Clay-shooting clubs and farm shoots leave thousands of spent shotgun hulls in the grass, and picking them up by hand takes hours. They need a tow-behind collector, an unpowered lawn sweeper for hulls, that a quad, golf cart or riding mower pulls over the range. One person must be able to hitch it, empty it without tools and lift it into a trailer. It lives outdoors, in rain and sun, and works in uncut grass and round bends.

The maker builds garden and light towed equipment. It has sheet-metal, tube, machining, welding, moulding and finishing shops, and regular suppliers of castings, forgings, rubber, wire goods, extrusions, bearings, gears and fasteners.

| Item | Target or limit |
|---|---|
| Yearly volume | 2,000 |
| Hulls | .410 to 10 gauge, 12 to 22 mm across |
| Grass | up to 100 mm high |
| Width cleared in a pass | at least 750 mm |
| Overall width, for range gates | at most 1,250 mm |
| Overall length, coupling pulled out | at most 1,700 mm |
| Mass, empty | at most 16 kg |
| Catch | at least 50 litres, up to 10 kg |
| Vehicle hitch | eye of 6 mm bar, 300 to 450 mm above ground |
| Ground clearance under tow, full | at least 30 mm |
| Pull | 100 N steady; 400 N snatch without lasting bend |
| Temperature | 0 to 50 °C |
| Factory cost | at most €150 |

## Design

**Getting a hull out of long grass**

The hull decides the machine. It is light, 12 to 22 mm across, and may lie at the bottom of 100 mm of grass. A driven brush would need road wheels and gears, and it throws hulls best from short, dry turf. Two 100 mm road wheels outside the frame would also take 200 mm of drum width out of the gate limit. So the pick-up rolls on the ground itself: a drum of springy tines that pinch whatever they roll over.

One long drum would scrub in bends. On a 2 m radius the outer end travels about 1.6 times as far as the inner end. I split it into 46 narrow wheels, each free on a common shaft, in two stacks of 23 at 18.8 mm pitch.

Steel tines set in hubs would mean 63 × 46 = 2,898 inserts per machine, which the cost aim rules out. Each wheel is instead one HDPE moulding, 92,000 a year from one design. Its tines stand 61 mm above a 208 mm rim and reach 330 mm over the tips. They lean 1.5° left and right in turn. Where two rows lean together their tips are 18.8 − 3.1 − 5 = 10.7 mm apart, and neighbours on one wheel are 11 to 12 mm apart, so a .410 hull is pinched. A 22 mm hull pushes two tips aside by about 5.5 mm each. With the thick root taken as rigid, that strains the 4.2 mm shank by 3 × 2.1 × 5.5 / 44.5² = 1.7%, which HDPE can spring back from. A ball at the tip and a bead further in keep the hull from slipping out.

**Prising it off again**

The drum carries hulls up its back and forward over the top, so the catch falls ahead of the axle. That suits the balance: 10 kg held behind the axle would tip the frame backwards.

A comb has to reach below the hulls. A fixed comb must clear the rims by the sag of the shaft. With some 130 N spread over 1,019 mm of 25.4 × 2 mm tube, unsupported, that is about 2.5 mm, and grass would wedge there. I use 44 separate polypropylene fingers that pivot on a second tube and rest on the rims by their own weight. Each nose is 6 mm wide and bridges the 0.3 mm seam between two rims.

**Plastic that grows in the sun**

A stack is 432 mm of HDPE. At 2 × 10⁻⁴ per kelvin it grows about 2.6 mm from 20 to 50 °C and shrinks 1.7 mm at 0 °C. Fixed end play for the heat would leave over 4 mm in the cold, enough to lose a .410 hull between rows. A stainless spring at the inner end of each stack therefore keeps it closed, with 39 N when built, 28 N cold and 56 N hot. At 56 N a hub face drags with about 56 × 0.2 × 14.7 mm = 0.16 N·m. An empty machine puts 2.5 N on each wheel, which gives about 0.2 N·m at a grip of 0.5. That margin is thin, and in a bend a stack's fastest wheel is braked on both faces, by 0.33 N·m, and skids. The springs must press with under 35 N when hot.

The finger row gets plain end play instead: 4.6 mm between bracket and stay.

**Frame and handle**

Three aluminium tubes run across the machine: wheel shaft, finger shaft and a lower tube. Tie rods through them draw two side brackets together, so nothing is welded. A 3 mm aluminium stay in the middle of the drum ties the tubes where the catch hangs. Steel in the same tube sizes, handle included, would add about 5 kg and break the 16 kg limit.

The brackets are glass-filled nylon with the same ribs and sockets on both faces, so one mould makes left and right. At 4,000 a year, that saving matters more than the extra ribs.

The handle is two bent arms and a V-shaped bow. A slender V at 25° would make the machine about 1.95 m long; at 37° it is about 1.64 m with the coupling pulled straight. In a 400 N snatch each side takes 200 N, 545 mm off centre, or 109 N·m shared between nose and bracket. If one end took it all, the bow would see 109,000 / 776 = 140 MPa and the arm, at its bolt holes, 109,000 / 532 = 205 MPa. 6061-T6 yields at about 240 MPa.

Hitches vary by 150 mm, so the arm pivots on its rear bolt and the front bolt can move to other nut pockets in the bracket.

**Emptying**

One 10 kg box is awkward beside a machine, so there are two baskets of 5 kg each. Each hangs by two steel hooks on sleeves at the ends of the finger row, and leans its heels on the lower tube. It lifts straight out by 110 × 25 mm hand slots. The sleeves have cones that guide a hook from up to 8 mm aside.

The basket sides are polypropylene, again one mould for both hands. A moulded mesh would need another large tool, so lip, front, floor and back are one punched and rolled sheet of 1.2 mm painted aluminium, held in grooves of the sides. Its slots are at most 8.6 mm wide, under the smallest hull. Two extruded tubes with a screw port tie the sides.

Bought parts are threaded rod, lock nuts, washers, screws, a stainless rope loop and a 180 kg snap hook. All frame and handle fasteners are 1/4-20.

**Building it**

1. Wedge the handle nuts into the brackets and stand the three tubes in one of them.
2. Thread on a nylon washer, the end disc, the wheels with a finger in each gap and a sleeve at each end of the finger row, a second washer and the spring, then the stay, then the other half in reverse.
3. Pass the tie rods through, press the second bracket home against the springs and tighten the nuts.
4. Bolt on the handle with its saddles, and fit the rope and hook.
5. Close each basket on its sheet and tubes, fold the sheet's tabs over, add the hooks and hang it.

**Check against the brief**

- Volume: not shown. The repeated plastic pieces are all moulded, but for 92,000 wheels and 88,000 fingers a year the moulds' cavities and cycle times have to be worked out.
- Hulls: the tip gaps suit .410, but rows that lean apart leave 16.9 mm. Holding every gauge is to be tested.
- Grass to 100 mm: to be tested.
- Width cleared: met, about 837 mm against 750. The drum spans 927 mm, but the stay and springs leave a strip of some 76 mm between tines in the middle, which needs an overlapping pass.
- Overall width: met, 1,123 mm over the bolt heads, under 1,250.
- Overall length: met, about 1,640 mm, under 1,700.
- Mass: met, 14.4 kg, under 16. Lifting it into a trailer alone is to be tried.
- Catch: volume met, 51 litres against 50. Up to the top of its back wall a basket is 141 mm deep, 386 mm long on average and 467 mm wide, which makes 25.4 litres. Baskets 100 mm shorter would hold only 38 in all. The extra length lowers their front corners by 14 mm when they tip 8°, so on a low hitch the front bolt goes one pocket down to keep the corners off the ground. The handle's straight sides are longer by the same 100 mm, or its bends would catch those corners as the baskets swing up. The 10 kg load on the slotted floors is to be tested.
- Hitch: met, the snap hook opens about 7 mm for the eye's 6 mm bar. On the lowest hitch the nose runs about 200 mm up.
- Clearance: there the baskets' front corners clear the ground by only 20 mm in the level setting, so the front bolt must go one pocket down. That gives 48 mm empty, under the heels. Full baskets should take about 10 mm of it, to be tested.
- Pull: the tubes, rope and hook hold 400 N straight ahead; a snatch in a bend loads the arms further, with only 35 MPa in hand, and has to be worked out, then tested with the moulded brackets and the saddles.
- Temperature: the springs and end play cover 0 to 50 °C. Wheel drag is missed in bends, at 20 °C as well as hot, until the springs are softer, and then to be tested.
- Rain and sun: not shown. Only the wheels have a UV-stabilised grade; the polypropylene and nylon pieces must get one too, and rusting is to be tested.
- Cost: not costed, so €150 isn't shown; pieces, moulds and labour must be priced before release. The one-piece wheels, shared moulds, punched sheet and weld-free frame serve it.

Other points stay open. Only weight holds the baskets, so a hard bump may unseat one: a secure hold is missed. Each must get a catch, opened by hand, that keeps its hooks on the sleeves but still lets it swing; its hold over bumps is to be tested. I have still to work out how it shuts a hook's jaw under the sleeve, in the 9.7 mm between cone and basket side, and what keeps it shut. Reversing can lift the fingers, which must then be pressed back; they need a stop that keeps them between the tines. Unhitched, the machine tips onto its bracket feet and the baskets swing up. Some shallow moulded walls and the screw holes have no draft and need it.

The model below doesn't have the basket catches, and can't be released until it does.

design.py (build123d, millimetres) builds the pieces and their assembly, and ends with product, the parts list, where each made piece names the folder of its shop programs. Its other words: bodies: what moves as one, the first standing still; joins: how the copies of a body hold; joints: a tree, each at 0 in the pose drawn; holds_by: the pair that keeps a setting, or hand, or load; stops: copies that meet at the end of a range; rolls: how it runs on the floor; order: each copy with the way it comes from, and how far; show: about six seconds of the product at work; stands: false if it is held, hung or bolted down; set: formed after fitting; comes_out: pulls right out; along: threaded on before the wire is fixed; in_place: wound, tied or threaded where it sits; carries: the load of its use; yearly: how many are made in a year; spec: the ratings, loads, sizes and flows of such a product; turn: leaves its place by turning.

FILE: design.py
import math

from build123d import *


# Side profiles are drawn in XY about the axle, the nose toward -X, with Z across the machine.
DRAFT = 0.75
FINGER_SHAFT = Vector(-191, 39)
LOWER_TUBE = Vector(-236, -123)  # the tube between the lower nuts
RODS = (Vector(), FINGER_SHAFT, LOWER_TUBE)

# Drum
PICK_UP = 927
WHEELS, PITCH = 23, 18.8  # in each of the two stacks
TINES, SPOKES = 63, 7
TIP_R, BEAD_R, ROOT_R, RIM_R = 165, 150, 118, 104
BALL_D, NECK_D, SHANK_D, ROOT_D = 5, 3.2, 4.2, 6
TINE = [(TIP_R, BALL_D / 2), (TIP_R - 1.5, BALL_D), (TIP_R - 3.5, BALL_D), (TIP_R - BALL_D, NECK_D),  # the ball at the tip
        (BEAD_R + 2, NECK_D), (BEAD_R, BALL_D), (BEAD_R - 3, SHANK_D), (ROOT_R + 2, SHANK_D), (ROOT_R, ROOT_D), (RIM_R - 1, ROOT_D)]  # radius, diameter
TINE_LEAN = 1.5  # to left and right in turn, so that the tips of two wheels pinch a .410 hull
RIM_W, SPOKE_W, WHEEL_WALL = 18.5, 12, 3
DISC_R, DISC_T, DISC_HUB = 103, 3, 28.4
DISC_BOSS = 0.8  # bears on the last hub, and keeps the disc off its rim
SHIM_D, SHIM_T = 35, 1.6  # the thrust washers of a stack
SPRING_D, SPRING_WIRE, SPRING_COILS, PRELOAD = 33, 2.8, 3, 6  # keeps a stack closed with 40 N, and yields as it grows in the sun
SHAFT_D, SHAFT_WALL, SHAFT_L = 25.4, 2, 1019  # a shim's thickness short of the brackets' webs, so that the rod's nuts can press the stacks tighter
HUB_D, HUB_BORE = 33, SHAFT_D + 0.4
AXLE_Z = TIP_R

# Comb
TUBE_D, TUBE_WALL = 22.2, 3.2  # 7/8 inch tube, its wall
BOSS_R, BOSS_BORE, BOSS_W = 15, TUBE_D + 0.4, PITCH
BACK_ARC, BELLY_ARC = [(-7, 11.5), (80, 56)], [(87, 42), (12.5, -5)]  # from the boss
BLADE_T, BACK_W, BACK_T = 3, 6, 2.5
TIP_ANGLE, TIP_H, FINGER_LIFT = 96, 5, 47.3  # where the fingers lie on the rims, their depth there, and how far they lift
SPACER_D, SPACER_L = 27, 37.3  # ends a row of fingers, leaves it room to grow in the sun, and carries a basket's hook
CONE_D, CONE_AT, CONE_L, CONE_WALL = 43, 8.5, 8.2, 2  # leads the hook onto its seat from 8 aside

# Brackets
BRACKET_Y, BRACKET_HALF, WEB_HALF, RIB = 512.3, 18, 2, 2.5
TAIL_R, FOOT_R, FOOT_L, TOP_L, TOP_SLOPE = 17, 15, 49, 196, 18
BRACKET_FRONT, BRACKET_RADII = [(-204, 15), (-208, 77)], [42, 200, 3.5, 12]
WINDOW = [(-168, 62), (-173, 0), (-161, -79), (-79, -37), (-84, 31)]
U_POCKET, U_POCKET_W = Vector(-191, 62), 17
SOCKET_PLAY, LEAD_IN, BOLT_HOLE = 0.35, 1.2, 6.8
NUT_POCKET = 11.45  # its draft wedges a nut at the floor
REAR_BOLT, BOLT_SPAN = Vector(-21.5, 0), 164.5
HANDLE_ANGLES = (-5.6, 0, 5.6, 11.2, 16.8, 33.3)  # the handle is set by moving the front bolt and its nut to another pocket
SPARE_POCKETS = [(-187, -104), (-66, -36)]
ROUND_BOSSES = [(-171, 66.5), (-73, 34)]
PEGS = [(-89, 42), (-55, 9)]
BRACKET_TIES = [((-202, 16), (-173.5, 16)), ((-200.5, 0), (-174.5, 0)), ((-198, -16), (-172, -16)), ((-195.5, -32), (-170, -32)),
                ((-185, 20), (-186, 30)), ((-78, -22), (-66, -36)), ((-81, 0), (-25, 0)),
                ((-44, 30), (-54, 10)), ((-54, 10), (-54, -44.5)), ((-50, 18), (-37, 13.5)), ((-37, 13.5), (-32, 26.5))]
ROD_D, UNC_PITCH, NUT_AF, NUT_H = 6.35, 1.27, 11.1, 8  # 1/4-20 UNC, 7/16 inch spanner
WASHER_D, WASHER_BORE, WASHER_T = 18.6, 7.9, 1.6  # 1/4 USS
ROD_L, BOLT_L, BOLT_THREAD, BOW_SCREW_L = 1051, 57.2, 19, 38.1

# Handle
ARM_D, BOW_D = 25.4, 28.6
ARM_WALL, BOW_WALL, OVERLAP = 2.1, 1.4, 70  # the arm slides into the bow, which the screw pinches onto it
ARM_END = -9  # cut back from the axle, so that a socket reaches the adjusting nut
TUBE_HOLE = 6.6
SADDLE_D, SADDLE_T, SADDLE_H = 18, 2, 5  # beds the arm and fills the outer nut pocket
ARM_Y = BRACKET_Y + BRACKET_HALF + SADDLE_T + ARM_D / 2
KNEE_X, SPLAY, KNEE_R, NOSE_R = -678, 37, 130, 180
BOW_FROM, BOW_BOLT = 455, 22  # along the slant: knee to bow, bow's end to bolt
ROPE_HOLE, ROPE_D = 5, 2.4
INWARD = Vector(-1, 0).rotate(Axis.Z, -SPLAY)
KNEE = Vector(KNEE_X, -ARM_Y)
APEX = KNEE + INWARD * (ARM_Y / INWARD.Y)
NOSE_X = APEX.X + NOSE_R * (1 / INWARD.Y - 1)
BOW_END = KNEE + INWARD * BOW_FROM
JOINT = BOW_END + INWARD * BOW_BOLT
ARM_CORNERS = [Vector(ARM_END, -ARM_Y), KNEE, BOW_END + INWARD * OVERLAP]
BOW_CORNERS = [BOW_END, APEX, Vector(BOW_END.X, -BOW_END.Y)]
ARM_BOLTS = [REAR_BOLT.X, REAR_BOLT.X - BOLT_SPAN]

# Baskets, drawn level, as they run with the nose hitched 343 above the ground; they tip forward by TILT when the handle is level
TILT = 8
FRONT, REAR, BOTTOM, TOP, THROAT, EAR = -626, -172, -80, 149, -200, 83
TOP_R, BOTTOM_R, EAR_R, FLOOR_R = 90, 40, 14, 20
INNER_Y, OUTER_Y = 11.8, 482  # mid-planes of a basket's sides
PANEL_T, FLANGE_T, FLANGE_HALF = 3, 2.5, 10
GROOVE_IN, GROOVE_W, GROOVE_RIB, GROOVE_HALF = 4.5, 3, 2, 7
GROOVE_TAPER = 7.5  # leads the grid in
BACK_FOOT, BACK_TOP = -256, 66  # the back wall ends nearer to the fingers' bosses than a hull is thick
HEEL_DROP, JAW_DROP = 22, 20  # how far heel and hook reach below the middles of their tubes: the heel lets go last
BASKET_SWING = 47.3  # nose up about the hooks, until the rear cross tube meets the fingers
HAND_SLOT, HAND_SLOT_AT = (110, 25), (-358, 127)
CROSS_TUBES = [(-498, TOP - EAR_R), (REAR - EAR_R, TOP - EAR_R)]
PROFILE_WALL, PORT_D, PORT_WALL, PORT_GAP = 1.3, 3.8, 1.8, 2  # inside the cross tubes
HOOK_BOLT, HOOK_SCREW = Vector(-197, 99), Vector(-206, 44)
HOOK_T = 2
EJECTOR_MARKS = [(-451, 130), (-412, 88), (-350, 100), (-300, 88), (-252, 102), (-252, 34), (-300, 34), (-350, 34),
                 (-412, -22), (-360, -22), (-252, -22), (-402, -64), (-350, -64), (-300, -64), (-508, 60), (-508, -40),
                 (-551, 130), (-608, 60), (-608, -40)]
GRID_T = 1.2
SLOTS, SLOT_PITCH, SLOT_W, GRID_ROWS, GRID_ROW, BAR_W, LIP_ANGLE = 34, 13.2, 8.6, 10, 20.2, 3.5, 72
FLOOR_FROM, FLOOR_SLOTS, FLOOR_SLOT_W, FLOOR_ROWS, FLOOR_ROW = 270, 32, 4, 6, 50
TABS, TAB_W, TAB_FOLD = (180, 420, 660), 10, 5  # from the lip; they pass through the sides and are folded over to tie them together
SLOT_FIELDS = [(BAR_W / 2, GRID_ROWS, GRID_ROW, SLOTS, SLOT_W), (FLOOR_FROM, FLOOR_ROWS, FLOOR_ROW, FLOOR_SLOTS, FLOOR_SLOT_W)]
BASKET_W = OUTER_Y - INNER_Y - PANEL_T
GRID_W = BASKET_W - 0.6
HANG = FINGER_SHAFT.rotate(Axis.Z, -TILT)
LEAN = LOWER_TUBE.rotate(Axis.Z, -TILT)
SEAT = SPACER_D / 2
HOOK_HOLES = [(HOOK_BOLT, 4.5), (HOOK_SCREW, 3.8)]
HOOK_OUTLINE = [(-213, 37, 5), (HANG.X - SEAT - 0.6, 37, 5), (HANG.X - SEAT - 0.6, HANG.Y + SEAT, SEAT), (HANG.X + SEAT, HANG.Y + SEAT, SEAT),
                (HANG.X + SEAT, HANG.Y - JAW_DROP, 4), (HANG.X + SEAT + 10, HANG.Y - JAW_DROP, 4), (HANG.X + SEAT + 10, 80, 20),
                (-190, 106, 10), (-203, 106, 6), (-205.5, BACK_TOP, 20)]  # x, y, radius

# Middle stay, drawn like the baskets: ties the three tubes together where the inner hooks and heels bear
STAY_T, STAY_PLAY = 3, 0.3
STAY_OUTLINE = [(LEAN.X - 7, LEAN.Y - 21, 3), (68, 2, 21), (THROAT - 1, 89, 17), (THROAT + 4, -48, 40), (LEAN.X - 7, LEAN.Y + 14, 2)]  # x, y, radius
STAY_WINDOW = [(-174, -59, 10), (-12, -1, 10), (-178, 49, 10)]

# Snap hook DIN 5299 C 70 x 7
SNAP_L, SNAP_WIRE, SNAP_WIDE, SNAP_EYE, SNAP_LOW, SNAP_TIP = 70, 7, 35, 10, 11.3, 38.5
LOOP_FOOT, LOOP_CURVE = Vector(-53, -56), [(-72, -23), (-50, 15), (-17, 31)]  # the rope loop, from the nose

UP = (Align.CENTER, Align.CENTER, Align.MIN)
DOWN = (Align.CENTER, Align.CENTER, Align.MAX)


def band(path, width):
    """A strip with round ends along a line."""
    return Face(Wire(path.edges()).offset_2d(width / 2))


def drafted(profile, height, taper=DRAFT):
    return [Solid.extrude_taper(face if face.normal_at().Z > 0 else -face, (0, 0, height), taper) for face in profile.faces()]


def rib(profile, height):
    """A drafted feature that rises from the parting plane."""
    add(drafted(profile, height))


def pocket(profile, top, floor, taper=DRAFT):
    """A drafted recess that has the profile's size at its mouth."""
    add([tool.mirror(Plane.XY.offset(top / 2)) for tool in drafted(profile, top - floor, taper)], mode=Mode.SUBTRACT)


def ring_section(bore, outside, height):
    """Section of a drafted hub that stands on the parting plane, or hangs under it."""
    lean = abs(height) * math.tan(math.radians(DRAFT))
    corners = [(bore / 2, 0), (outside / 2, 0), (outside / 2 - lean, height), (bore / 2 + lean, height)]
    return corners if height > 0 else corners[::-1]


def rounded(corners):
    """A face through corners (x, y, radius)."""
    with BuildLine(mode=Mode.PRIVATE) as line:
        FilletPolyline(*[corner[:2] for corner in corners], radius=[corner[2] for corner in corners], close=True)
    return Face(line.wire())


def make_tube(d, wall, length, align=Align.CENTER):
    with BuildPart() as tube:
        Cylinder(d / 2, length, align=align)
        Hole(d / 2 - wall)
    return tube.part


def make_tine():
    """A thick root, a springy shank, and a bead and a ball between which a hull lodges."""
    with BuildPart() as tine:
        with BuildSketch():
            Polygon((RIM_R - 1, 0), (TIP_R, 0), *[(r, d / 2) for r, d in TINE], align=None)
        revolve(axis=Axis.X)
    return tine.part


def tine_places():
    """Each tine leans out of the wheel's plane from its foot in the rim."""
    foot = Pos(RIM_R - 1, 0)
    return [place * foot * Rot(0, TINE_LEAN * (-1) ** k, 0) * foot.inverse() for k, place in enumerate(PolarLocations(0, TINES, start_angle=-90))]


def make_wheel():
    tine, places = make_tine(), tine_places()
    with BuildPart() as wheel:
        with BuildSketch(Plane.XZ):
            Polygon(*ring_section(HUB_BORE, HUB_D, PITCH / 2), align=None)
            Polygon(*ring_section(2 * (RIM_R - WHEEL_WALL), 2 * RIM_R, RIM_W / 2), align=None)
        revolve()
        inner, outer = HUB_D / 2 - 1, RIM_R - 1
        with BuildSketch(mode=Mode.PRIVATE) as spokes:
            with PolarLocations((inner + outer) / 2, SPOKES):
                Rectangle(outer - inner, WHEEL_WALL)
        rib(spokes.sketch, SPOKE_W / 2)
        mirror(about=Plane.XY)
        with Locations(*places):
            add(tine)
    return wheel.part


def make_end_disc():
    with BuildPart() as disc:
        with BuildSketch(Plane.XZ) as section:
            Polygon(*ring_section(HUB_BORE, HUB_D + 1, DISC_HUB), align=None)
            Polygon(*ring_section(HUB_D, 2 * DISC_R, DISC_T), align=None)
            fillet(section.vertices().group_by(Axis.Y)[1].sort_by(Axis.X), 1.5)
            Polygon(*ring_section(HUB_BORE, HUB_D, -DISC_BOSS), align=None)
        revolve()
    return disc.part


def make_finger():
    toe, tip = (Vector(r, 0).rotate(Axis.Z, TIP_ANGLE) - FINGER_SHAFT for r in (RIM_R + BACK_T / 2, RIM_R + TIP_H))
    with BuildLine() as outline:
        back = ThreePointArc(*BACK_ARC, tip)
        nose = Line(tip, toe)
        belly = ThreePointArc(toe, *BELLY_ARC)
        Line(belly @ 1, back @ 0)
    with BuildPart() as finger:
        extrude(Face(outline.wire()), BLADE_T / 2, both=True)
        for edge in (back, nose):  # the rib runs on round the nose, and stands on the rims of two wheels
            extrude(band(edge, BACK_T), BACK_W / 2, both=True)
        Hole(BOSS_R - 3)
        with BuildSketch(Plane.XZ):
            Polygon(*ring_section(BOSS_BORE, 2 * BOSS_R, BOSS_W / 2), align=None)
            mirror(about=Plane.XZ)
        revolve()
    return finger.part


def make_spacer():
    """A sleeve with a hollow cone; the fingers lie behind the cone, the hook ahead of it."""
    hub, rim = SPACER_D / 2, CONE_D / 2
    with BuildPart() as spacer:
        with BuildSketch(Plane.XZ):
            Polygon(*ring_section(BOSS_BORE, SPACER_D, SPACER_L - CONE_AT), align=None)
            Polygon(*ring_section(BOSS_BORE, SPACER_D, -CONE_AT), align=None)
            Polygon((hub - 1, 0), (rim, 0), (rim, 1), (hub - 0.1, CONE_L), (hub - 1, CONE_L), align=None)
            Polygon((hub, 0), (rim - CONE_WALL, 0), (hub + CONE_WALL, CONE_L / 2), (hub + 0.1, CONE_L / 2), align=None, mode=Mode.SUBTRACT)
        revolve()
    return spacer.part


def make_spring():
    return make_tube(SPRING_D, SPRING_WIRE, SPRING_L, UP)


def make_stay():
    """Its lower eye is open at the front, where the baskets' heels pass."""
    with BuildPart() as stay:
        extrude(rounded(STAY_OUTLINE) - rounded(STAY_WINDOW), STAY_T, dir=(0, 0, 1))
        for at, d in ((Vector(), SHAFT_D), (HANG, TUBE_D), (LEAN, TUBE_D)):
            with Locations(at):
                Hole((d + STAY_PLAY) / 2)
    return stay.part


def make_saddle():
    """A cove for the arm, on a spigot that reaches the floor of a nut pocket."""
    with BuildPart() as saddle:
        with BuildSketch(Plane.XZ):
            Polygon(*ring_section(TUBE_HOLE, SADDLE_D, SADDLE_H), align=None)
            Polygon(*ring_section(TUBE_HOLE, NUT_POCKET - 0.25, WEB_HALF - BRACKET_HALF), align=None)
        revolve()
        with Locations(Location((0, 0, SADDLE_T + ARM_D / 2), (0, 90, 0))):
            Cylinder(ARM_D / 2, 2 * SADDLE_D, mode=Mode.SUBTRACT)
    return saddle.part


def make_bracket():
    """One moulding for both sides: a web with the same ribs, sockets and nut pockets on each face."""
    sockets = list(zip(RODS, (SHAFT_D, TUBE_D, TUBE_D)))
    nuts = [REAR_BOLT, *(REAR_BOLT - Vector(BOLT_SPAN, 0).rotate(Axis.Z, a) for a in HANDLE_ANGLES), *map(Vector, SPARE_POCKETS)]
    under = math.degrees(math.atan2(LOWER_TUBE.Y, LOWER_TUBE.X) + math.acos((TAIL_R - FOOT_R) / LOWER_TUBE.length))
    with BuildLine() as edge:
        tail = CenterArc((0, 0), TAIL_R, under, 90 - TOP_SLOPE - under)
        foot = CenterArc(LOWER_TUBE, FOOT_R, under, -200)
        Line(tail @ 0, foot @ 0)
        FilletPolyline(foot @ 1, foot @ 1 + (foot % 1) * FOOT_L, *BRACKET_FRONT, tail @ 1 + (tail % 1) * TOP_L, tail @ 1, radius=BRACKET_RADII)
    outline = Face(edge.wire())
    window = Face(FilletPolyline(*WINDOW, radius=12, close=True).wire())
    cradle = band(Line(U_POCKET, U_POCKET + (0, 30)), U_POCKET_W)
    cradle_wall = offset(cradle, RIB) & offset(outline, -1)
    room, window_wall = offset(outline, -RIB), offset(window, RIB)
    nut = RegularPolygon(NUT_POCKET / 2, 6, major_radius=False, rotation=90)
    nut_boss = RegularPolygon(NUT_POCKET / 2 + 2, 6, major_radius=False, rotation=90)
    ties = [band(Line(a, b), 2) for a, b in BRACKET_TIES]
    bosses = [Pos(at) * Circle(d / 2 + 3) for at, d in sockets] + [Pos(at) * Circle(6.5) for at in ROUND_BOSSES]
    bosses += [Pos(at) * nut_boss for at in nuts] + [Pos(at) * Circle(2.2) for at in PEGS]
    recesses = [Pos(at) * Circle((d + 2 * SOCKET_PLAY) / 2) for at, d in sockets] + [Pos(at) * Circle(4) for at in ROUND_BOSSES]
    recesses += [Pos(at) * nut for at in nuts]
    with BuildPart() as bracket:
        rib(outline, BRACKET_HALF)
        pocket(room, BRACKET_HALF, WEB_HALF)
        for face in (window_wall, cradle_wall, *bosses, *ties):
            rib(face, BRACKET_HALF)
        pocket(window, BRACKET_HALF, 0)
        for face in (cradle, *recesses):
            pocket(face, BRACKET_HALF, WEB_HALF)
        with Locations(*RODS, *nuts):
            Hole(BOLT_HOLE / 2)
        for at, d in sockets:  # lead-ins for the tube and for its rod
            for r, top in ((d / 2 + SOCKET_PLAY, BRACKET_HALF), (BOLT_HOLE / 2, WEB_HALF)):
                with Locations((at.X, at.Y, top)):
                    Cone(r - LEAD_IN / 2, r + LEAD_IN, 1.5 * LEAD_IN, align=DOWN, mode=Mode.SUBTRACT)
        mirror(about=Plane.XY)
    return bracket.part


def groove_line():
    """The middle of the groove that holds the grid: lip, front, floor and back wall."""
    x, y = FRONT + GROOVE_IN, BOTTOM + GROOVE_IN
    with BuildLine() as line:
        lip = CenterArc((FRONT + TOP_R, TOP - TOP_R), TOP_R - GROOVE_IN, 180 - LIP_ANGLE, LIP_ANGLE)
        FilletPolyline(lip @ 1, (x, y), (BACK_FOOT, y), HOOK_BOLT, radius=[BOTTOM_R - GROOVE_IN, FLOOR_R])
    return line.wire()


def grid_line():
    line = groove_line()
    spare = (HOOK_BOLT.Y - BACK_TOP) / (line % 1).Y
    return line.trim(0, 1 - spare / line.length)


def on_grid(line, distance):
    """The plane of the grid at that distance from its lip: X along it, Z into the basket."""
    along = line % (distance / line.length)
    return Plane(line @ (distance / line.length), x_dir=along, z_dir=along.rotate(Axis.Z, 90))


def make_basket_side():
    """One moulding for both hands: a web with the same flange, groove and sockets on each face."""
    inset, heel = FLANGE_T / 2, LEAN.X - (TUBE_D + FLANGE_T) / 2  # the heel leans on the lower tube
    flange = FilletPolyline((REAR - inset, HOOK_BOLT.Y), (REAR - inset, TOP - inset), (FRONT + inset, TOP - inset), (FRONT + inset, BOTTOM + inset),
                            (heel, BOTTOM + inset), (heel, LEAN.Y - HEEL_DROP), radius=[EAR_R - inset, TOP_R - inset, BOTTOM_R - inset, 3])
    sill = LEAN.Y + TUBE_D / 2 + 2
    cheek = FilletPolyline(flange @ 1, (heel, sill), (THROAT, sill), (THROAT, EAR), (REAR - inset, EAR), flange @ 0, radius=[1, BOTTOM_R, 2, 4])
    web = Face(Wire([*flange.edges()[:-3], *Polyline(flange.edges()[-4] @ 1, (heel - 16, BOTTOM + inset), flange @ 1).edges(), *cheek.edges()]))
    groove = groove_line()
    ribs, slot = band(groove, GROOVE_W + 2 * GROOVE_RIB), band(groove.trim(0, 1 - 7 / groove.length), GROOVE_W)
    hand = Pos(HAND_SLOT_AT) * SlotOverall(*HAND_SLOT)
    hand_rim = offset(hand, FLANGE_T)
    sockets = [Pos(at) * Circle(TUBE_D / 2 + 2.4) for at in CROSS_TUBES]
    bores = [Pos(at) * Circle(TUBE_D / 2 + 0.25) for at in CROSS_TUBES]
    bosses = [Pos(at) * Circle(4.5) for at in (HOOK_BOLT, HOOK_SCREW)]
    windows = [on_grid(groove, at) * Box(TAB_W + 2, PANEL_T + 1, GRID_T + 0.5) for at in TABS]
    with BuildPart() as side:
        extrude(web, PANEL_T / 2, dir=(0, 0, 1))
        for face in (band(flange, FLANGE_T), *sockets):
            rib(face, FLANGE_HALF)
        for face in (ribs, *bosses):
            rib(face, GROOVE_HALF)
        rib(hand_rim, 5)
        pocket(slot, GROOVE_HALF, PANEL_T / 2, GROOVE_TAPER)
        pocket(hand, 5, 0)
        add(windows, mode=Mode.SUBTRACT)
        for face in bores:
            pocket(face, FLANGE_HALF, PANEL_T / 2)
        for places, d in ((CROSS_TUBES, 5.3), ([HOOK_BOLT], 4.3), ([HOOK_SCREW], 2.7)):
            with Locations(*places):
                Hole(d / 2)
        with Locations(Pos(0, 0, PANEL_T / 2)), Locations(*EJECTOR_MARKS):
            Cylinder(4, 0.6, mode=Mode.SUBTRACT)
        mirror(about=Plane.XY)
    return side.part


def tab_line(folded=True):
    """The middle of a tab, from the grid's edge out through the side and over the rib of its groove."""
    edge, top = GRID_W / 2, (BASKET_W + PANEL_T + GRID_T) / 2 + GROOVE_HALF
    line = FilletPolyline((edge, 0), (top, 0), (top, TAB_FOLD), radius=1.5 * GRID_T)
    return line if folded else Line((edge, 0), (edge + line.length, 0))


def make_grid(folded=True):
    """Lip, front, floor and back wall of a basket in one slotted sheet."""
    line, tab = grid_line(), band(tab_line(folded), GRID_T)
    slots = [on_grid(line, start + (k + 0.5) * row) * place * Box(row - BAR_W, width, 4 * GRID_T)
             for start, rows, row, count, width in SLOT_FIELDS for k in range(rows) for place in GridLocations(0, SLOT_PITCH, 1, count)]
    with BuildPart() as tabs:
        with BuildSketch(Plane.YZ):
            add(tab)
        extrude(amount=TAB_W / 2, both=True)
        mirror(about=Plane.XZ)
    with BuildPart() as grid:
        with BuildSketch():
            trace(line, GRID_T)
        extrude(amount=GRID_W / 2, both=True)
        with Locations(*[on_grid(line, at) for at in TABS]):
            add(tabs.part)
        add(slots, mode=Mode.SUBTRACT)
    return grid.part

def make_cross_tube():
    """An extruded tube with a screw port on a web."""
    with BuildPart() as tube:
        with BuildSketch():
            Circle(TUBE_D / 2)
            Circle(TUBE_D / 2 - PROFILE_WALL, mode=Mode.SUBTRACT)
            Rectangle(TUBE_D - PROFILE_WALL, PROFILE_WALL)
            Circle(PORT_D / 2 + PORT_WALL)
            Circle(PORT_D / 2, mode=Mode.SUBTRACT)
            Rectangle(PORT_GAP, PORT_D + PORT_WALL, align=(Align.CENTER, Align.MIN), mode=Mode.SUBTRACT)
        extrude(amount=BASKET_W / 2, both=True)
    return tube.part


def make_hook():
    with BuildPart() as hook:
        extrude(rounded(HOOK_OUTLINE), HOOK_T, dir=(0, 0, 1))
        for at, d in HOOK_HOLES:
            with Locations(at):
                Hole(d / 2)
    return hook.part


def bent_tube(corners, radius, d, wall):
    with BuildPart() as tube:
        with BuildLine():
            FilletPolyline(*corners, radius=radius)
        with BuildSketch(Plane(corners[0], z_dir=corners[1] - corners[0])):
            Circle(d / 2)
            Circle(d / 2 - wall, mode=Mode.SUBTRACT)
        sweep()
    return tube.part

def make_arm():
    with BuildPart() as arm:
        add(bent_tube(ARM_CORNERS, KNEE_R, ARM_D, ARM_WALL))
        with Locations(*[Location((x, -ARM_Y, 0), (90, 0, 0)) for x in ARM_BOLTS]):
            Cylinder(TUBE_HOLE / 2, 2 * ARM_D, mode=Mode.SUBTRACT)
        with Locations(JOINT):
            Hole(TUBE_HOLE / 2)
    return arm.part


def make_bow():
    with BuildPart() as bow:
        add(bent_tube(BOW_CORNERS, NOSE_R, BOW_D, BOW_WALL))
        with Locations(JOINT, (JOINT.X, -JOINT.Y)):
            Hole(TUBE_HOLE / 2)
        with Locations((NOSE_X, 0)):
            Hole(ROPE_HOLE / 2)
    return bow.part


def make_rope_loop():
    with BuildPart() as loop:
        with BuildLine() as path:
            down = Line((0, 12), (0, -12))
            foot = Line(LOOP_FOOT + (22, 0), LOOP_FOOT + (-3, 0))
            Spline(down @ 1, foot @ 0, tangents=[down % 1, foot % 0])
            Spline(foot @ 1, *LOOP_CURVE, down @ 0, tangents=[foot % 1, down % 0])
        with BuildSketch(Plane(down @ 0, z_dir=down % 0)):
            Circle(ROPE_D / 2)
        sweep()
        with Locations(Location(LOOP_FOOT + (14, 0), (0, 90, 0))):
            Cylinder(3.2, 15)  # swaged sleeve
    return loop.part


def make_snap_hook():
    small, big = (SNAP_EYE + SNAP_WIRE) / 2, (SNAP_WIDE - SNAP_WIRE) / 2
    high = SNAP_L - 1.5 * SNAP_WIRE - big
    turn = 180 + 2 * math.degrees(math.atan2(big - small, high - SNAP_EYE / 2))
    with BuildPart() as hook:
        with BuildLine(Plane.XZ):
            Line((small, SNAP_TIP), (small, high))
            top = CenterArc((small - big, high), big, 0, turn)
            end = CenterArc((0, SNAP_EYE / 2), small, turn, 360 - turn)
            Line(top @ 1, end @ 0)
            Line(end @ 1, (small, SNAP_LOW + SNAP_WIRE / 2))
        with BuildSketch(Plane((small, 0, SNAP_LOW + SNAP_WIRE / 2))):
            Circle(SNAP_WIRE / 2)
        sweep()
        with Locations(*[(small, s * SNAP_WIRE * 0.68, z) for s in (-1, 1) for z in (SNAP_LOW + SNAP_WIRE * 0.25, SNAP_TIP - SNAP_WIRE * 0.1)]):
            Box(2 * SNAP_WIRE, SNAP_WIRE, 2 * SNAP_WIRE, mode=Mode.SUBTRACT)  # flats for the gate's forks
        with Locations((small - 0.83 * SNAP_WIRE, 0, SNAP_TIP + 0.45 * SNAP_WIRE)):
            Box(2 * SNAP_WIRE, SNAP_WIRE, 0.44 * SNAP_WIRE, mode=Mode.SUBTRACT)  # notch for the gate's pin
        with Locations(Location((small, 0, SNAP_LOW), (90, 0, 0))):
            Cylinder(0.175 * SNAP_WIRE + 0.05, SNAP_WIRE, mode=Mode.SUBTRACT)
    return hook.part


def make_snap_gate():
    with BuildPart() as gate:
        with Locations(((SNAP_EYE + SNAP_WIRE) / 2, 0, SNAP_LOW)):
            with Locations((0, 0, -SNAP_WIRE / 2)):
                Cylinder(SNAP_WIRE / 2, SNAP_TIP - SNAP_LOW + 1.34 * SNAP_WIRE, align=UP)
            Box(2 * SNAP_WIRE, 0.4 * SNAP_WIRE, 1.56 * SNAP_WIRE, mode=Mode.SUBTRACT)
            with Locations((0, 0, SNAP_TIP - SNAP_LOW - 0.15 * SNAP_WIRE)):
                Box(2 * SNAP_WIRE, 0.4 * SNAP_WIRE, 2 * SNAP_WIRE, align=UP, mode=Mode.SUBTRACT)
            Cylinder(0.175 * SNAP_WIRE, SNAP_WIRE, rotation=(90, 0, 0))  # rivet
            with Locations((0, 0, SNAP_TIP - SNAP_LOW + 0.45 * SNAP_WIRE)):
                Cylinder(0.15 * SNAP_WIRE, SNAP_WIRE * 0.95, rotation=(90, 0, 0))  # pin
    return gate.part


def make_lock_nut(d, flats, hexagon, height):
    with BuildPart() as nut:
        with BuildSketch():
            RegularPolygon(flats / 2, 6, major_radius=False, rotation=90)
        extrude(amount=hexagon)
        Cylinder(0.47 * flats, height, align=UP)
        fillet(nut.edges().sort_by(Axis.Z)[-1], 1)
        Hole(d / 2)
    return nut.part


def make_washer():
    with BuildPart() as washer:
        Cylinder(WASHER_D / 2, WASHER_T, align=UP)
        Hole(WASHER_BORE / 2)
    return washer.part


def make_screw(d, length, head_d, head_h, key):
    with BuildPart() as screw:
        Cylinder(head_d / 2, head_h, align=UP)
        fillet(screw.edges().sort_by(Axis.Z)[-1], 0.8 * head_h)
        Cylinder(d / 2, length, align=DOWN)
        with BuildSketch(Plane.XY.offset(head_h)):
            RegularPolygon(key / 2, 6, major_radius=False)
        extrude(amount=-0.6 * head_h, mode=Mode.SUBTRACT)
    return screw.part


def make_arm_bolt():
    with BuildPart() as bolt:
        with BuildSketch():
            RegularPolygon(NUT_AF / 2, 6, major_radius=False)
        extrude(amount=4)
        Cylinder(ROD_D / 2, BOLT_L, align=DOWN)
    return bolt.part


def make_tie_rod():
    with BuildPart() as rod:
        Cylinder(ROD_D / 2, ROD_L)
        chamfer(rod.edges().filter_by(GeomType.CIRCLE), 0.6)
    return rod.part


def across(at, y, facing=-1):
    """The place of a side profile at y, its Z along -y (or along +y)."""
    return Location((at.X, y, AXLE_Z + at.Y), (-90 * facing, 0, 0))


def in_basket(y, at=(0, 0), facing=-1):
    """The same for a point of the baskets' profile."""
    return across(Vector(), y) * Rot(0, 0, TILT) * Pos(*tuple(at)[:2]) * Rot(90 + 90 * facing, 0, 0)


SIDES = (-1, 1)
TUBE_L = 2 * (BRACKET_Y - WEB_HALF)
STACK_END = PICK_UP / 2
STACK_START = STACK_END - WHEELS * PITCH
SPRING_L = STACK_START - SHIM_T - STAY_T / 2
WHEEL_YS = sorted(s * (STACK_START + (k + 0.5) * PITCH) for s in SIDES for k in range(WHEELS))
FINGER_YS = sorted(s * (STACK_START + k * PITCH) for s in SIDES for k in range(1, WHEELS))
DISC_YS = [s * (STACK_END + DISC_BOSS) for s in SIDES]
SHIM_YS = sorted(s * y for s in SIDES for y in (STACK_START - SHIM_T / 2, DISC_YS[1] + DISC_HUB + SHIM_T / 2))
SPRING_YS = [s * STAY_T / 2 for s in SIDES]
BASKET_YS = [s * (INNER_Y + OUTER_Y) / 2 for s in SIDES]
PANELS = [(-OUTER_Y, -1), (-INNER_Y, 1), (INNER_Y, -1), (OUTER_Y, 1)]  # y, and the way out of the basket
HOOK_YS = [y - s * (GROOVE_HALF + HOOK_T / 2) for y, s in PANELS]
SPACERS = [(FINGER_YS[k] + s * (BOSS_W / 2 + CONE_AT), s) for k, s in ((0, -1), (WHEELS - 2, 1), (WHEELS - 1, -1), (-1, 1))]  # y, and the way to the hook
LEVEL = Pos(0, 0, AXLE_Z)
BOW_JOINTS = [LEVEL * Pos(JOINT.X, -s * JOINT.Y) for s in SIDES]
SNAP_AT = LEVEL * Pos(NOSE_X + LOOP_FOOT.X, 0, LOOP_FOOT.Y) * Rot(0, 0, -60)
SNAP_AT *= Pos((SNAP_WIDE - SNAP_EYE) / 2 - SNAP_WIRE, 0, 2 * SNAP_WIRE + ROPE_D / 2 + 0.3 - SNAP_L)

if __name__ == "__main__":
    wheel, disc, finger, spacer, bracket = make_wheel(), make_end_disc(), make_finger(), make_spacer(), make_bracket()
    side, grid, hook, arm, saddle = make_basket_side(), make_grid(), make_hook(), make_arm(), make_saddle()
    frame_tube, cross_tube = make_tube(TUBE_D, TUBE_WALL, TUBE_L), make_cross_tube()
    rod, washer, nut, bolt = make_tie_rod(), make_washer(), make_lock_nut(ROD_D, NUT_AF, 5.7, NUT_H), make_arm_bolt()
    shim, spring = make_tube(SHIM_D, (SHIM_D - HUB_BORE) / 2, SHIM_T), make_spring()
    bow_screw = make_screw(ROD_D, BOW_SCREW_L, 11.1, 3.35, 4)
    hook_bolt, hook_nut = make_screw(4, 22, 7.6, 2.2, 2.5), make_lock_nut(4, 7, 3.2, 5)
    tube_screw, hook_screw = make_screw(4.8, 19, 9.1, 3.9, 3), make_screw(3.5, 13, 6.6, 2.9, 2)
    assembly = Compound(children=[
        *[across(Vector(), s * BRACKET_Y) * bracket for s in SIDES],  # Bracket
        across(Vector(), 0) * make_tube(SHAFT_D, SHAFT_WALL, SHAFT_L),  # Wheel shaft-1
        *[across(at, 0) * frame_tube for at in RODS[1:]],  # Frame tube
        *[across(Vector(), y) * wheel for y in WHEEL_YS],  # Wheel
        *[across(Vector(), y, s) * disc for y, s in zip(DISC_YS, SIDES)],  # End disc
        *[across(Vector(), y) * shim for y in SHIM_YS],  # Shim
        *[across(Vector(), y, s) * spring for y, s in zip(SPRING_YS, SIDES)],  # Spring
        in_basket(STAY_T / 2) * make_stay(),  # Stay-1
        *[across(FINGER_SHAFT, y) * finger for y in FINGER_YS],  # Finger
        *[across(FINGER_SHAFT, y, s) * spacer for y, s in SPACERS],  # Spacer
        *[across(at, 0) * rod for at in RODS],  # Tie rod
        *[across(at, s * (BRACKET_Y + WEB_HALF), s) * washer for s in SIDES for at in RODS],  # Rod washer
        *[across(at, s * (BRACKET_Y + WEB_HALF + WASHER_T), s) * nut for s in SIDES for at in RODS],  # Rod nut
        *[LEVEL * Rot(turn, 0, 0) * arm for turn in (0, 180)],  # Arm
        *[across(Vector(x, 0), s * (BRACKET_Y + BRACKET_HALF), s) * saddle for s in SIDES for x in ARM_BOLTS],  # Saddle
        *[across(Vector(x, 0), s * (ARM_Y + ARM_D / 2), s) * bolt for s in SIDES for x in ARM_BOLTS],  # Arm bolt
        *[across(Vector(x, 0), s * (BRACKET_Y - WEB_HALF), -s) * nut for s in SIDES for x in ARM_BOLTS],  # Arm nut
        LEVEL * make_bow(),  # Bow-1
        *[at * Pos(0, 0, BOW_D / 2) * bow_screw for at in BOW_JOINTS],  # Bow screw
        *[at * Pos(0, 0, -BOW_D / 2) * Rot(180, 0, 0) * nut for at in BOW_JOINTS],  # Bow nut
        across(Vector(NOSE_X, 0), 0) * make_rope_loop(),  # Rope loop-1
        SNAP_AT * make_snap_hook(),  # Snap hook-1
        SNAP_AT * make_snap_gate(),  # Snap gate-1
        *[in_basket(y) * side for y, s in PANELS],  # Basket side
        *[in_basket(y) * grid for y in BASKET_YS],  # Grid
        *[in_basket(y, at) * cross_tube for y in BASKET_YS for at in CROSS_TUBES],  # Cross tube
        *[in_basket(y + s * PANEL_T / 2, at, s) * tube_screw for y, s in PANELS for at in CROSS_TUBES],  # Tube screw
        *[in_basket(y + HOOK_T / 2) * hook for y in HOOK_YS],  # Hook
        *[in_basket(y + s * GROOVE_HALF, HOOK_BOLT, s) * hook_bolt for y, s in PANELS],  # Hook bolt
        *[in_basket(y - s * (GROOVE_HALF + HOOK_T), HOOK_BOLT, -s) * hook_nut for y, s in PANELS],  # Hook nut
        *[in_basket(y - s * (GROOVE_HALF + HOOK_T), HOOK_SCREW, -s) * hook_screw for y, s in PANELS],  # Hook screw
    ])


def copies(name, first, last=None):
    return [f"{name}-{k}" for k in range(first, (last or first) + 1)]


def put(names, way, travel):
    return {"put": names, "from": way, "travel": travel}


def unc(male, start, end):
    return [{"male": male, "d": ROD_D, "pitch": UNC_PITCH, "from": [0, 0, start], "to": [0, 0, end]}]


def basket_steps(k):
    """Basket k: the two sides are closed on the grid and the tubes, the tabs are folded, and the sides take the hooks."""
    near, far = 2 * k - 1, 2 * k
    steps = [{"put": copies("Basket side", far)}]
    steps += [put(names, [0, -1, 0], 30) for names in (copies("Cross tube", near, far), copies("Grid", k), copies("Basket side", near))]
    for n, s in zip((near, far), SIDES):
        steps += [put(copies("Tube screw", 2 * n - 1, 2 * n), [0, s, 0], 30), put(copies("Hook", n), [0, -s, 0], 20),
                  put(copies("Hook screw", n), [0, -s, 0], 20), put(copies("Hook bolt", n), [0, s, 0], 30), put(copies("Hook nut", n), [0, -s, 0], 20)]
    return steps


def basket_copies(k):
    counts = {"Grid": 1, "Basket side": 2, "Cross tube": 2, "Hook": 2, "Hook bolt": 2, "Hook nut": 2, "Hook screw": 2, "Tube screw": 4}
    return [copy for name, n in counts.items() for copy in copies(name, n * (k - 1) + 1, n * k)]


THREADED = {"Wheel": WHEEL_YS, "Finger": FINGER_YS, "End disc": DISC_YS, "Shim": SHIM_YS, "Spring": SPRING_YS, "Stay": [0], "Spacer": [y for y, s in SPACERS]}
STACK = sorted(((y, f"{name}-{k}") for name, ys in THREADED.items() for k, y in enumerate(ys, 1)), reverse=True)
LIFT = list(Vector(0, 0, 1).rotate(Axis.Y, -TILT))
GATE_PIN = Axis(((SNAP_EYE + SNAP_WIRE) / 2, 0, SNAP_LOW), (0, -1, 0)).located(SNAP_AT)
STEEL = {"material": "mild steel", "finish": "zinc steel"}
LOCK_NUT = {"bought": "nylon-insert lock nut 1/4-20 UNC", **STEEL, "grams": 3.5, "threads": unc(False, 0, NUT_H)}
STAINLESS = {"material": "stainless steel 304", "finish": "stainless steel"}
BLACK_STAINLESS = {**STAINLESS, "finish": "blackened steel"}
SNAP_HOOK = {"bought": "snap hook DIN 5299 C 70 x 7, zinc steel, 180 kg", **STEEL}

product = {
    "name": "Tow-behind hull collector",
    "yearly": 2000,
    "pieces": {
        "Wheel": {"folder": "wheel", "material": "HDPE", "finish": "#24632a plastic"},  # a UV-stabilised grade
        "End disc": {"folder": "end_disc", "material": "PP", "finish": "black plastic"},
        "Finger": {"folder": "finger", "material": "PP", "finish": "black plastic"},
        "Spacer": {"folder": "spacer", "material": "PP", "finish": "black plastic"},
        "Spring": {"folder": "spring", "material": "stainless steel 304", "finish": "stainless steel"},
        "Stay": {"folder": "stay", "material": "aluminium 5052-H32", "finish": "black paint"},
        "Saddle": {"folder": "saddle", "material": "PA6-GF30", "finish": "black plastic"},
        "Bracket": {"folder": "bracket", "material": "PA6-GF30", "finish": "black plastic"},
        "Wheel shaft": {"folder": "wheel_shaft", "material": "aluminium 6061-T6", "finish": "aluminium"},
        "Frame tube": {"folder": "frame_tube", "material": "aluminium 6061-T6", "finish": "aluminium"},
        "Arm": {"folder": "arm", "material": "aluminium 6061-T6", "finish": "black paint"},
        "Bow": {"folder": "bow", "material": "aluminium 6061-T6", "finish": "black paint"},
        "Basket side": {"folder": "basket_side", "material": "PP", "finish": "black plastic"},
        "Grid": {"folder": "grid", "material": "aluminium 5052-H32", "finish": "black paint", "set": True},  # coil-coated sheet
        "Cross tube": {"folder": "cross_tube", "material": "aluminium 6063-T6", "finish": "aluminium"},
        "Hook": {"folder": "hook", "material": "steel DC01", "finish": "black paint"},
        "Tie rod": {"bought": "threaded rod 1/4-20 UNC x 41 3/8", **STEEL, "grams": 205, "threads": unc(True, -ROD_L / 2, ROD_L / 2)},
        "Rod washer": {"bought": "flat washer 1/4 USS", **STEEL, "grams": 3},
        "Rod nut": LOCK_NUT,
        "Shim": {"bought": "nylon washer 1 x 1 3/8 x 1/16 inch", "material": "PA6", "finish": "black plastic", "grams": 0.8},
        "Arm nut": LOCK_NUT,
        "Arm bolt": {"bought": "hexagon cap screw 1/4-20 UNC x 2 1/4, grade 5", "material": "bolt steel 23MnB4", "finish": "zinc steel", "grams": 16,
                     "threads": unc(True, BOLT_THREAD - BOLT_L, -BOLT_L)},
        "Bow screw": {"bought": "stainless button head screw 1/4-20 UNC x 1 1/2", **BLACK_STAINLESS, "grams": 9, "threads": unc(True, 0, -BOW_SCREW_L)},
        "Bow nut": LOCK_NUT,
        "Tube screw": {"bought": "TAPPING 4.8x19", **BLACK_STAINLESS},
        "Hook bolt": {"bought": "ISO7380 M4x22", "finish": "zinc steel"},
        "Hook nut": {"bought": "ISO10511 M4"},
        "Hook screw": {"bought": "TAPPING 3.5x13"},
        "Rope loop": {"bought": "stainless wire rope 3/32 inch 7x7 with a swaged sleeve, 4 kN", **STAINLESS, "grams": 9},
        "Snap hook": {**SNAP_HOOK, "grams": 35},
        "Snap gate": {**SNAP_HOOK, "grams": 10},
    },
    "bodies": {
        "frame": [],  # wheel shaft, shims and spacers are not keyed and may turn in their places
        **{f"wheel {k}": copies("Wheel", k) for k, y in enumerate(WHEEL_YS, 1)},
        **{f"disc {k}": copies("End disc", k) for k, y in enumerate(DISC_YS, 1)},
        **{f"finger {k}": copies("Finger", k) for k, y in enumerate(FINGER_YS, 1)},
        **{f"basket {k}": basket_copies(k) for k in (1, 2)},
        "gate": ["Snap gate-1"],
    },
    "joins": [
        *([f"Grid-{k}", side, "stake"] for k in (1, 2) for side in copies("Basket side", 2 * k - 1, 2 * k)),  # against spreading; the grooves bear the load
        ["Rope loop-1", "Bow-1", "linked"], ["Snap hook-1", "Rope loop-1", "linked"],  # both swing, and the loop pulls straight under tow
    ],
    "joints": [
        *({"name": f"wheel {k}", "type": "hinge", "on": "frame", "moves": f"wheel {k}", "at": [0, y, AXLE_Z], "axis": [0, -1, 0]}
          for k, y in enumerate(WHEEL_YS, 1)),
        *({"name": f"disc {k}", "type": "hinge", "on": "frame", "moves": f"disc {k}", "at": [0, y, AXLE_Z], "axis": [0, -1, 0]}
          for k, y in enumerate(DISC_YS, 1)),
        *({"name": f"finger {k}", "type": "hinge", "on": "frame", "moves": f"finger {k}", "at": [FINGER_SHAFT.X, y, AXLE_Z + FINGER_SHAFT.Y],
           "axis": [0, -1, 0], "range": [0, FINGER_LIFT]} for k, y in enumerate(FINGER_YS, 1)),
        *({"name": f"basket {k}", "type": "turn-slide", "on": "frame", "moves": f"basket {k}", "at": [FINGER_SHAFT.X, y, AXLE_Z + FINGER_SHAFT.Y],
           "axis": LIFT, "about": [0, 1, 0], "range": {"slide": [0, 200], "turn": [0, BASKET_SWING]}, "comes_out": True} for k, y in enumerate(BASKET_YS, 1)),
        {"name": "gate", "type": "hinge", "on": "frame", "moves": "gate", "at": GATE_PIN.position, "axis": GATE_PIN.direction, "range": [0, 30],
         "holds_by": ["Snap gate-1", "Snap hook-1"]},  # the spring inside the gate shuts it
    ],
    "stops": [
        *({"joint": f"finger {k}", "at": 0, "between": [f"Finger-{k}", f"Wheel-{k + (y > 0)}"]} for k, y in enumerate(FINGER_YS, 1)),
        *({"joint": f"finger {k}", "at": FINGER_LIFT, "between": [f"Finger-{k}", f"Cross tube-{4 if y > 0 else 2}"]} for k, y in enumerate(FINGER_YS, 1)),
        *({"joint": f"basket {k}.slide", "at": 0, "between": [f"Hook-{2 * k}", f"Spacer-{2 * k}"]} for k in (1, 2)),
        *({"joint": f"basket {k}.turn", "at": 0, "between": [f"Basket side-{2 * k}", "Frame tube-2"]} for k in (1, 2)),
        *({"joint": f"basket {k}.turn", "at": BASKET_SWING, "between": [f"Cross tube-{2 * k}", f"Finger-{k * (WHEELS - 1)}"]} for k in (1, 2)),
    ],
    # the tines bend round each hull and under the machine's weight, but are drawn straight
    "rolls": {"along": [-1, 0, 0], "wheels": [[f"wheel {k}", f"Wheel-{k}"] for k, y in enumerate(WHEEL_YS, 1)]},
    "order": [
        {"put": ["Bracket-2"]},
        put(copies("Arm nut", 3, 4), [0, -1, 0], 30),
        put(["Wheel shaft-1", *copies("Frame tube", 1, 2)], [0, -1, 0], 30),
        *(put([copy], [0, -1, 0], y + BRACKET_Y + STACK_START) for y, copy in STACK),
        put(copies("Tie rod", 1, 3), [0, 1, 0], ROD_L),
        {"group": "near bracket", "steps": [{"put": ["Bracket-1"]}, put(copies("Arm nut", 1, 2), [0, 1, 0], 30)]},
        put(["@near bracket"], [0, -1, 0], 30),
        *(put(copies(name, n, n + 2), [0, s, 0], 30) for name in ("Rod washer", "Rod nut") for n, s in zip((1, 4), SIDES)),
        *(put(copies("Saddle", n, n + 1), [0, s, 0], 30) for n, s in zip((1, 3), SIDES)),
        {"group": "handle", "steps": [
            {"put": ["Bow-1"]},
            *(put(copies("Arm", n), [-INWARD.X, s * INWARD.Y, 0], OVERLAP + 10) for n, s in zip((1, 2), SIDES)),
            put(copies("Bow screw", 1, 2), [0, 0, 1], 45),
            put(copies("Bow nut", 1, 2), [0, 0, -1], 20)]},
        put(["@handle"], [-1, 0, 0], 300),  # the arms slide along the saddles' coves
        *(put(copies("Arm bolt", n, n + 1), [0, s, 0], 70) for n, s in zip((1, 3), SIDES)),
        {"put": ["Snap hook-1", "Snap gate-1"], "from": [0, 0, -1], "travel": 80},
        {"put": ["Rope loop-1"], "in_place": "threaded"},
        *(step for k in (1, 2) for step in ({"group": f"basket {k}", "steps": basket_steps(k)}, put([f"@basket {k}"], LIFT, 300))),
    ],
    "show": [{"move": {"roll": 700}, "seconds": 3.5, "steady": True},
             {"move": {"basket 1.slide": 200}, "seconds": 1.5}, {"move": {"basket 1.slide": 0}, "seconds": 1}],
    "carries": [{"on": ["Grid-1", "Grid-2"], "newtons": 100}],
    "spec": {"size": [1520, 1125, 330], "grams": 14400,
             "loads": [{"on": "Bow-1", "newtons": 400, "way": [-1, 0, 0], "at": [NOSE_X, 0, AXLE_Z]}]},
    "stands": False,  # in use its nose hangs on the hitch; unhitched it tips onto the brackets' feet, and the baskets swing up
}
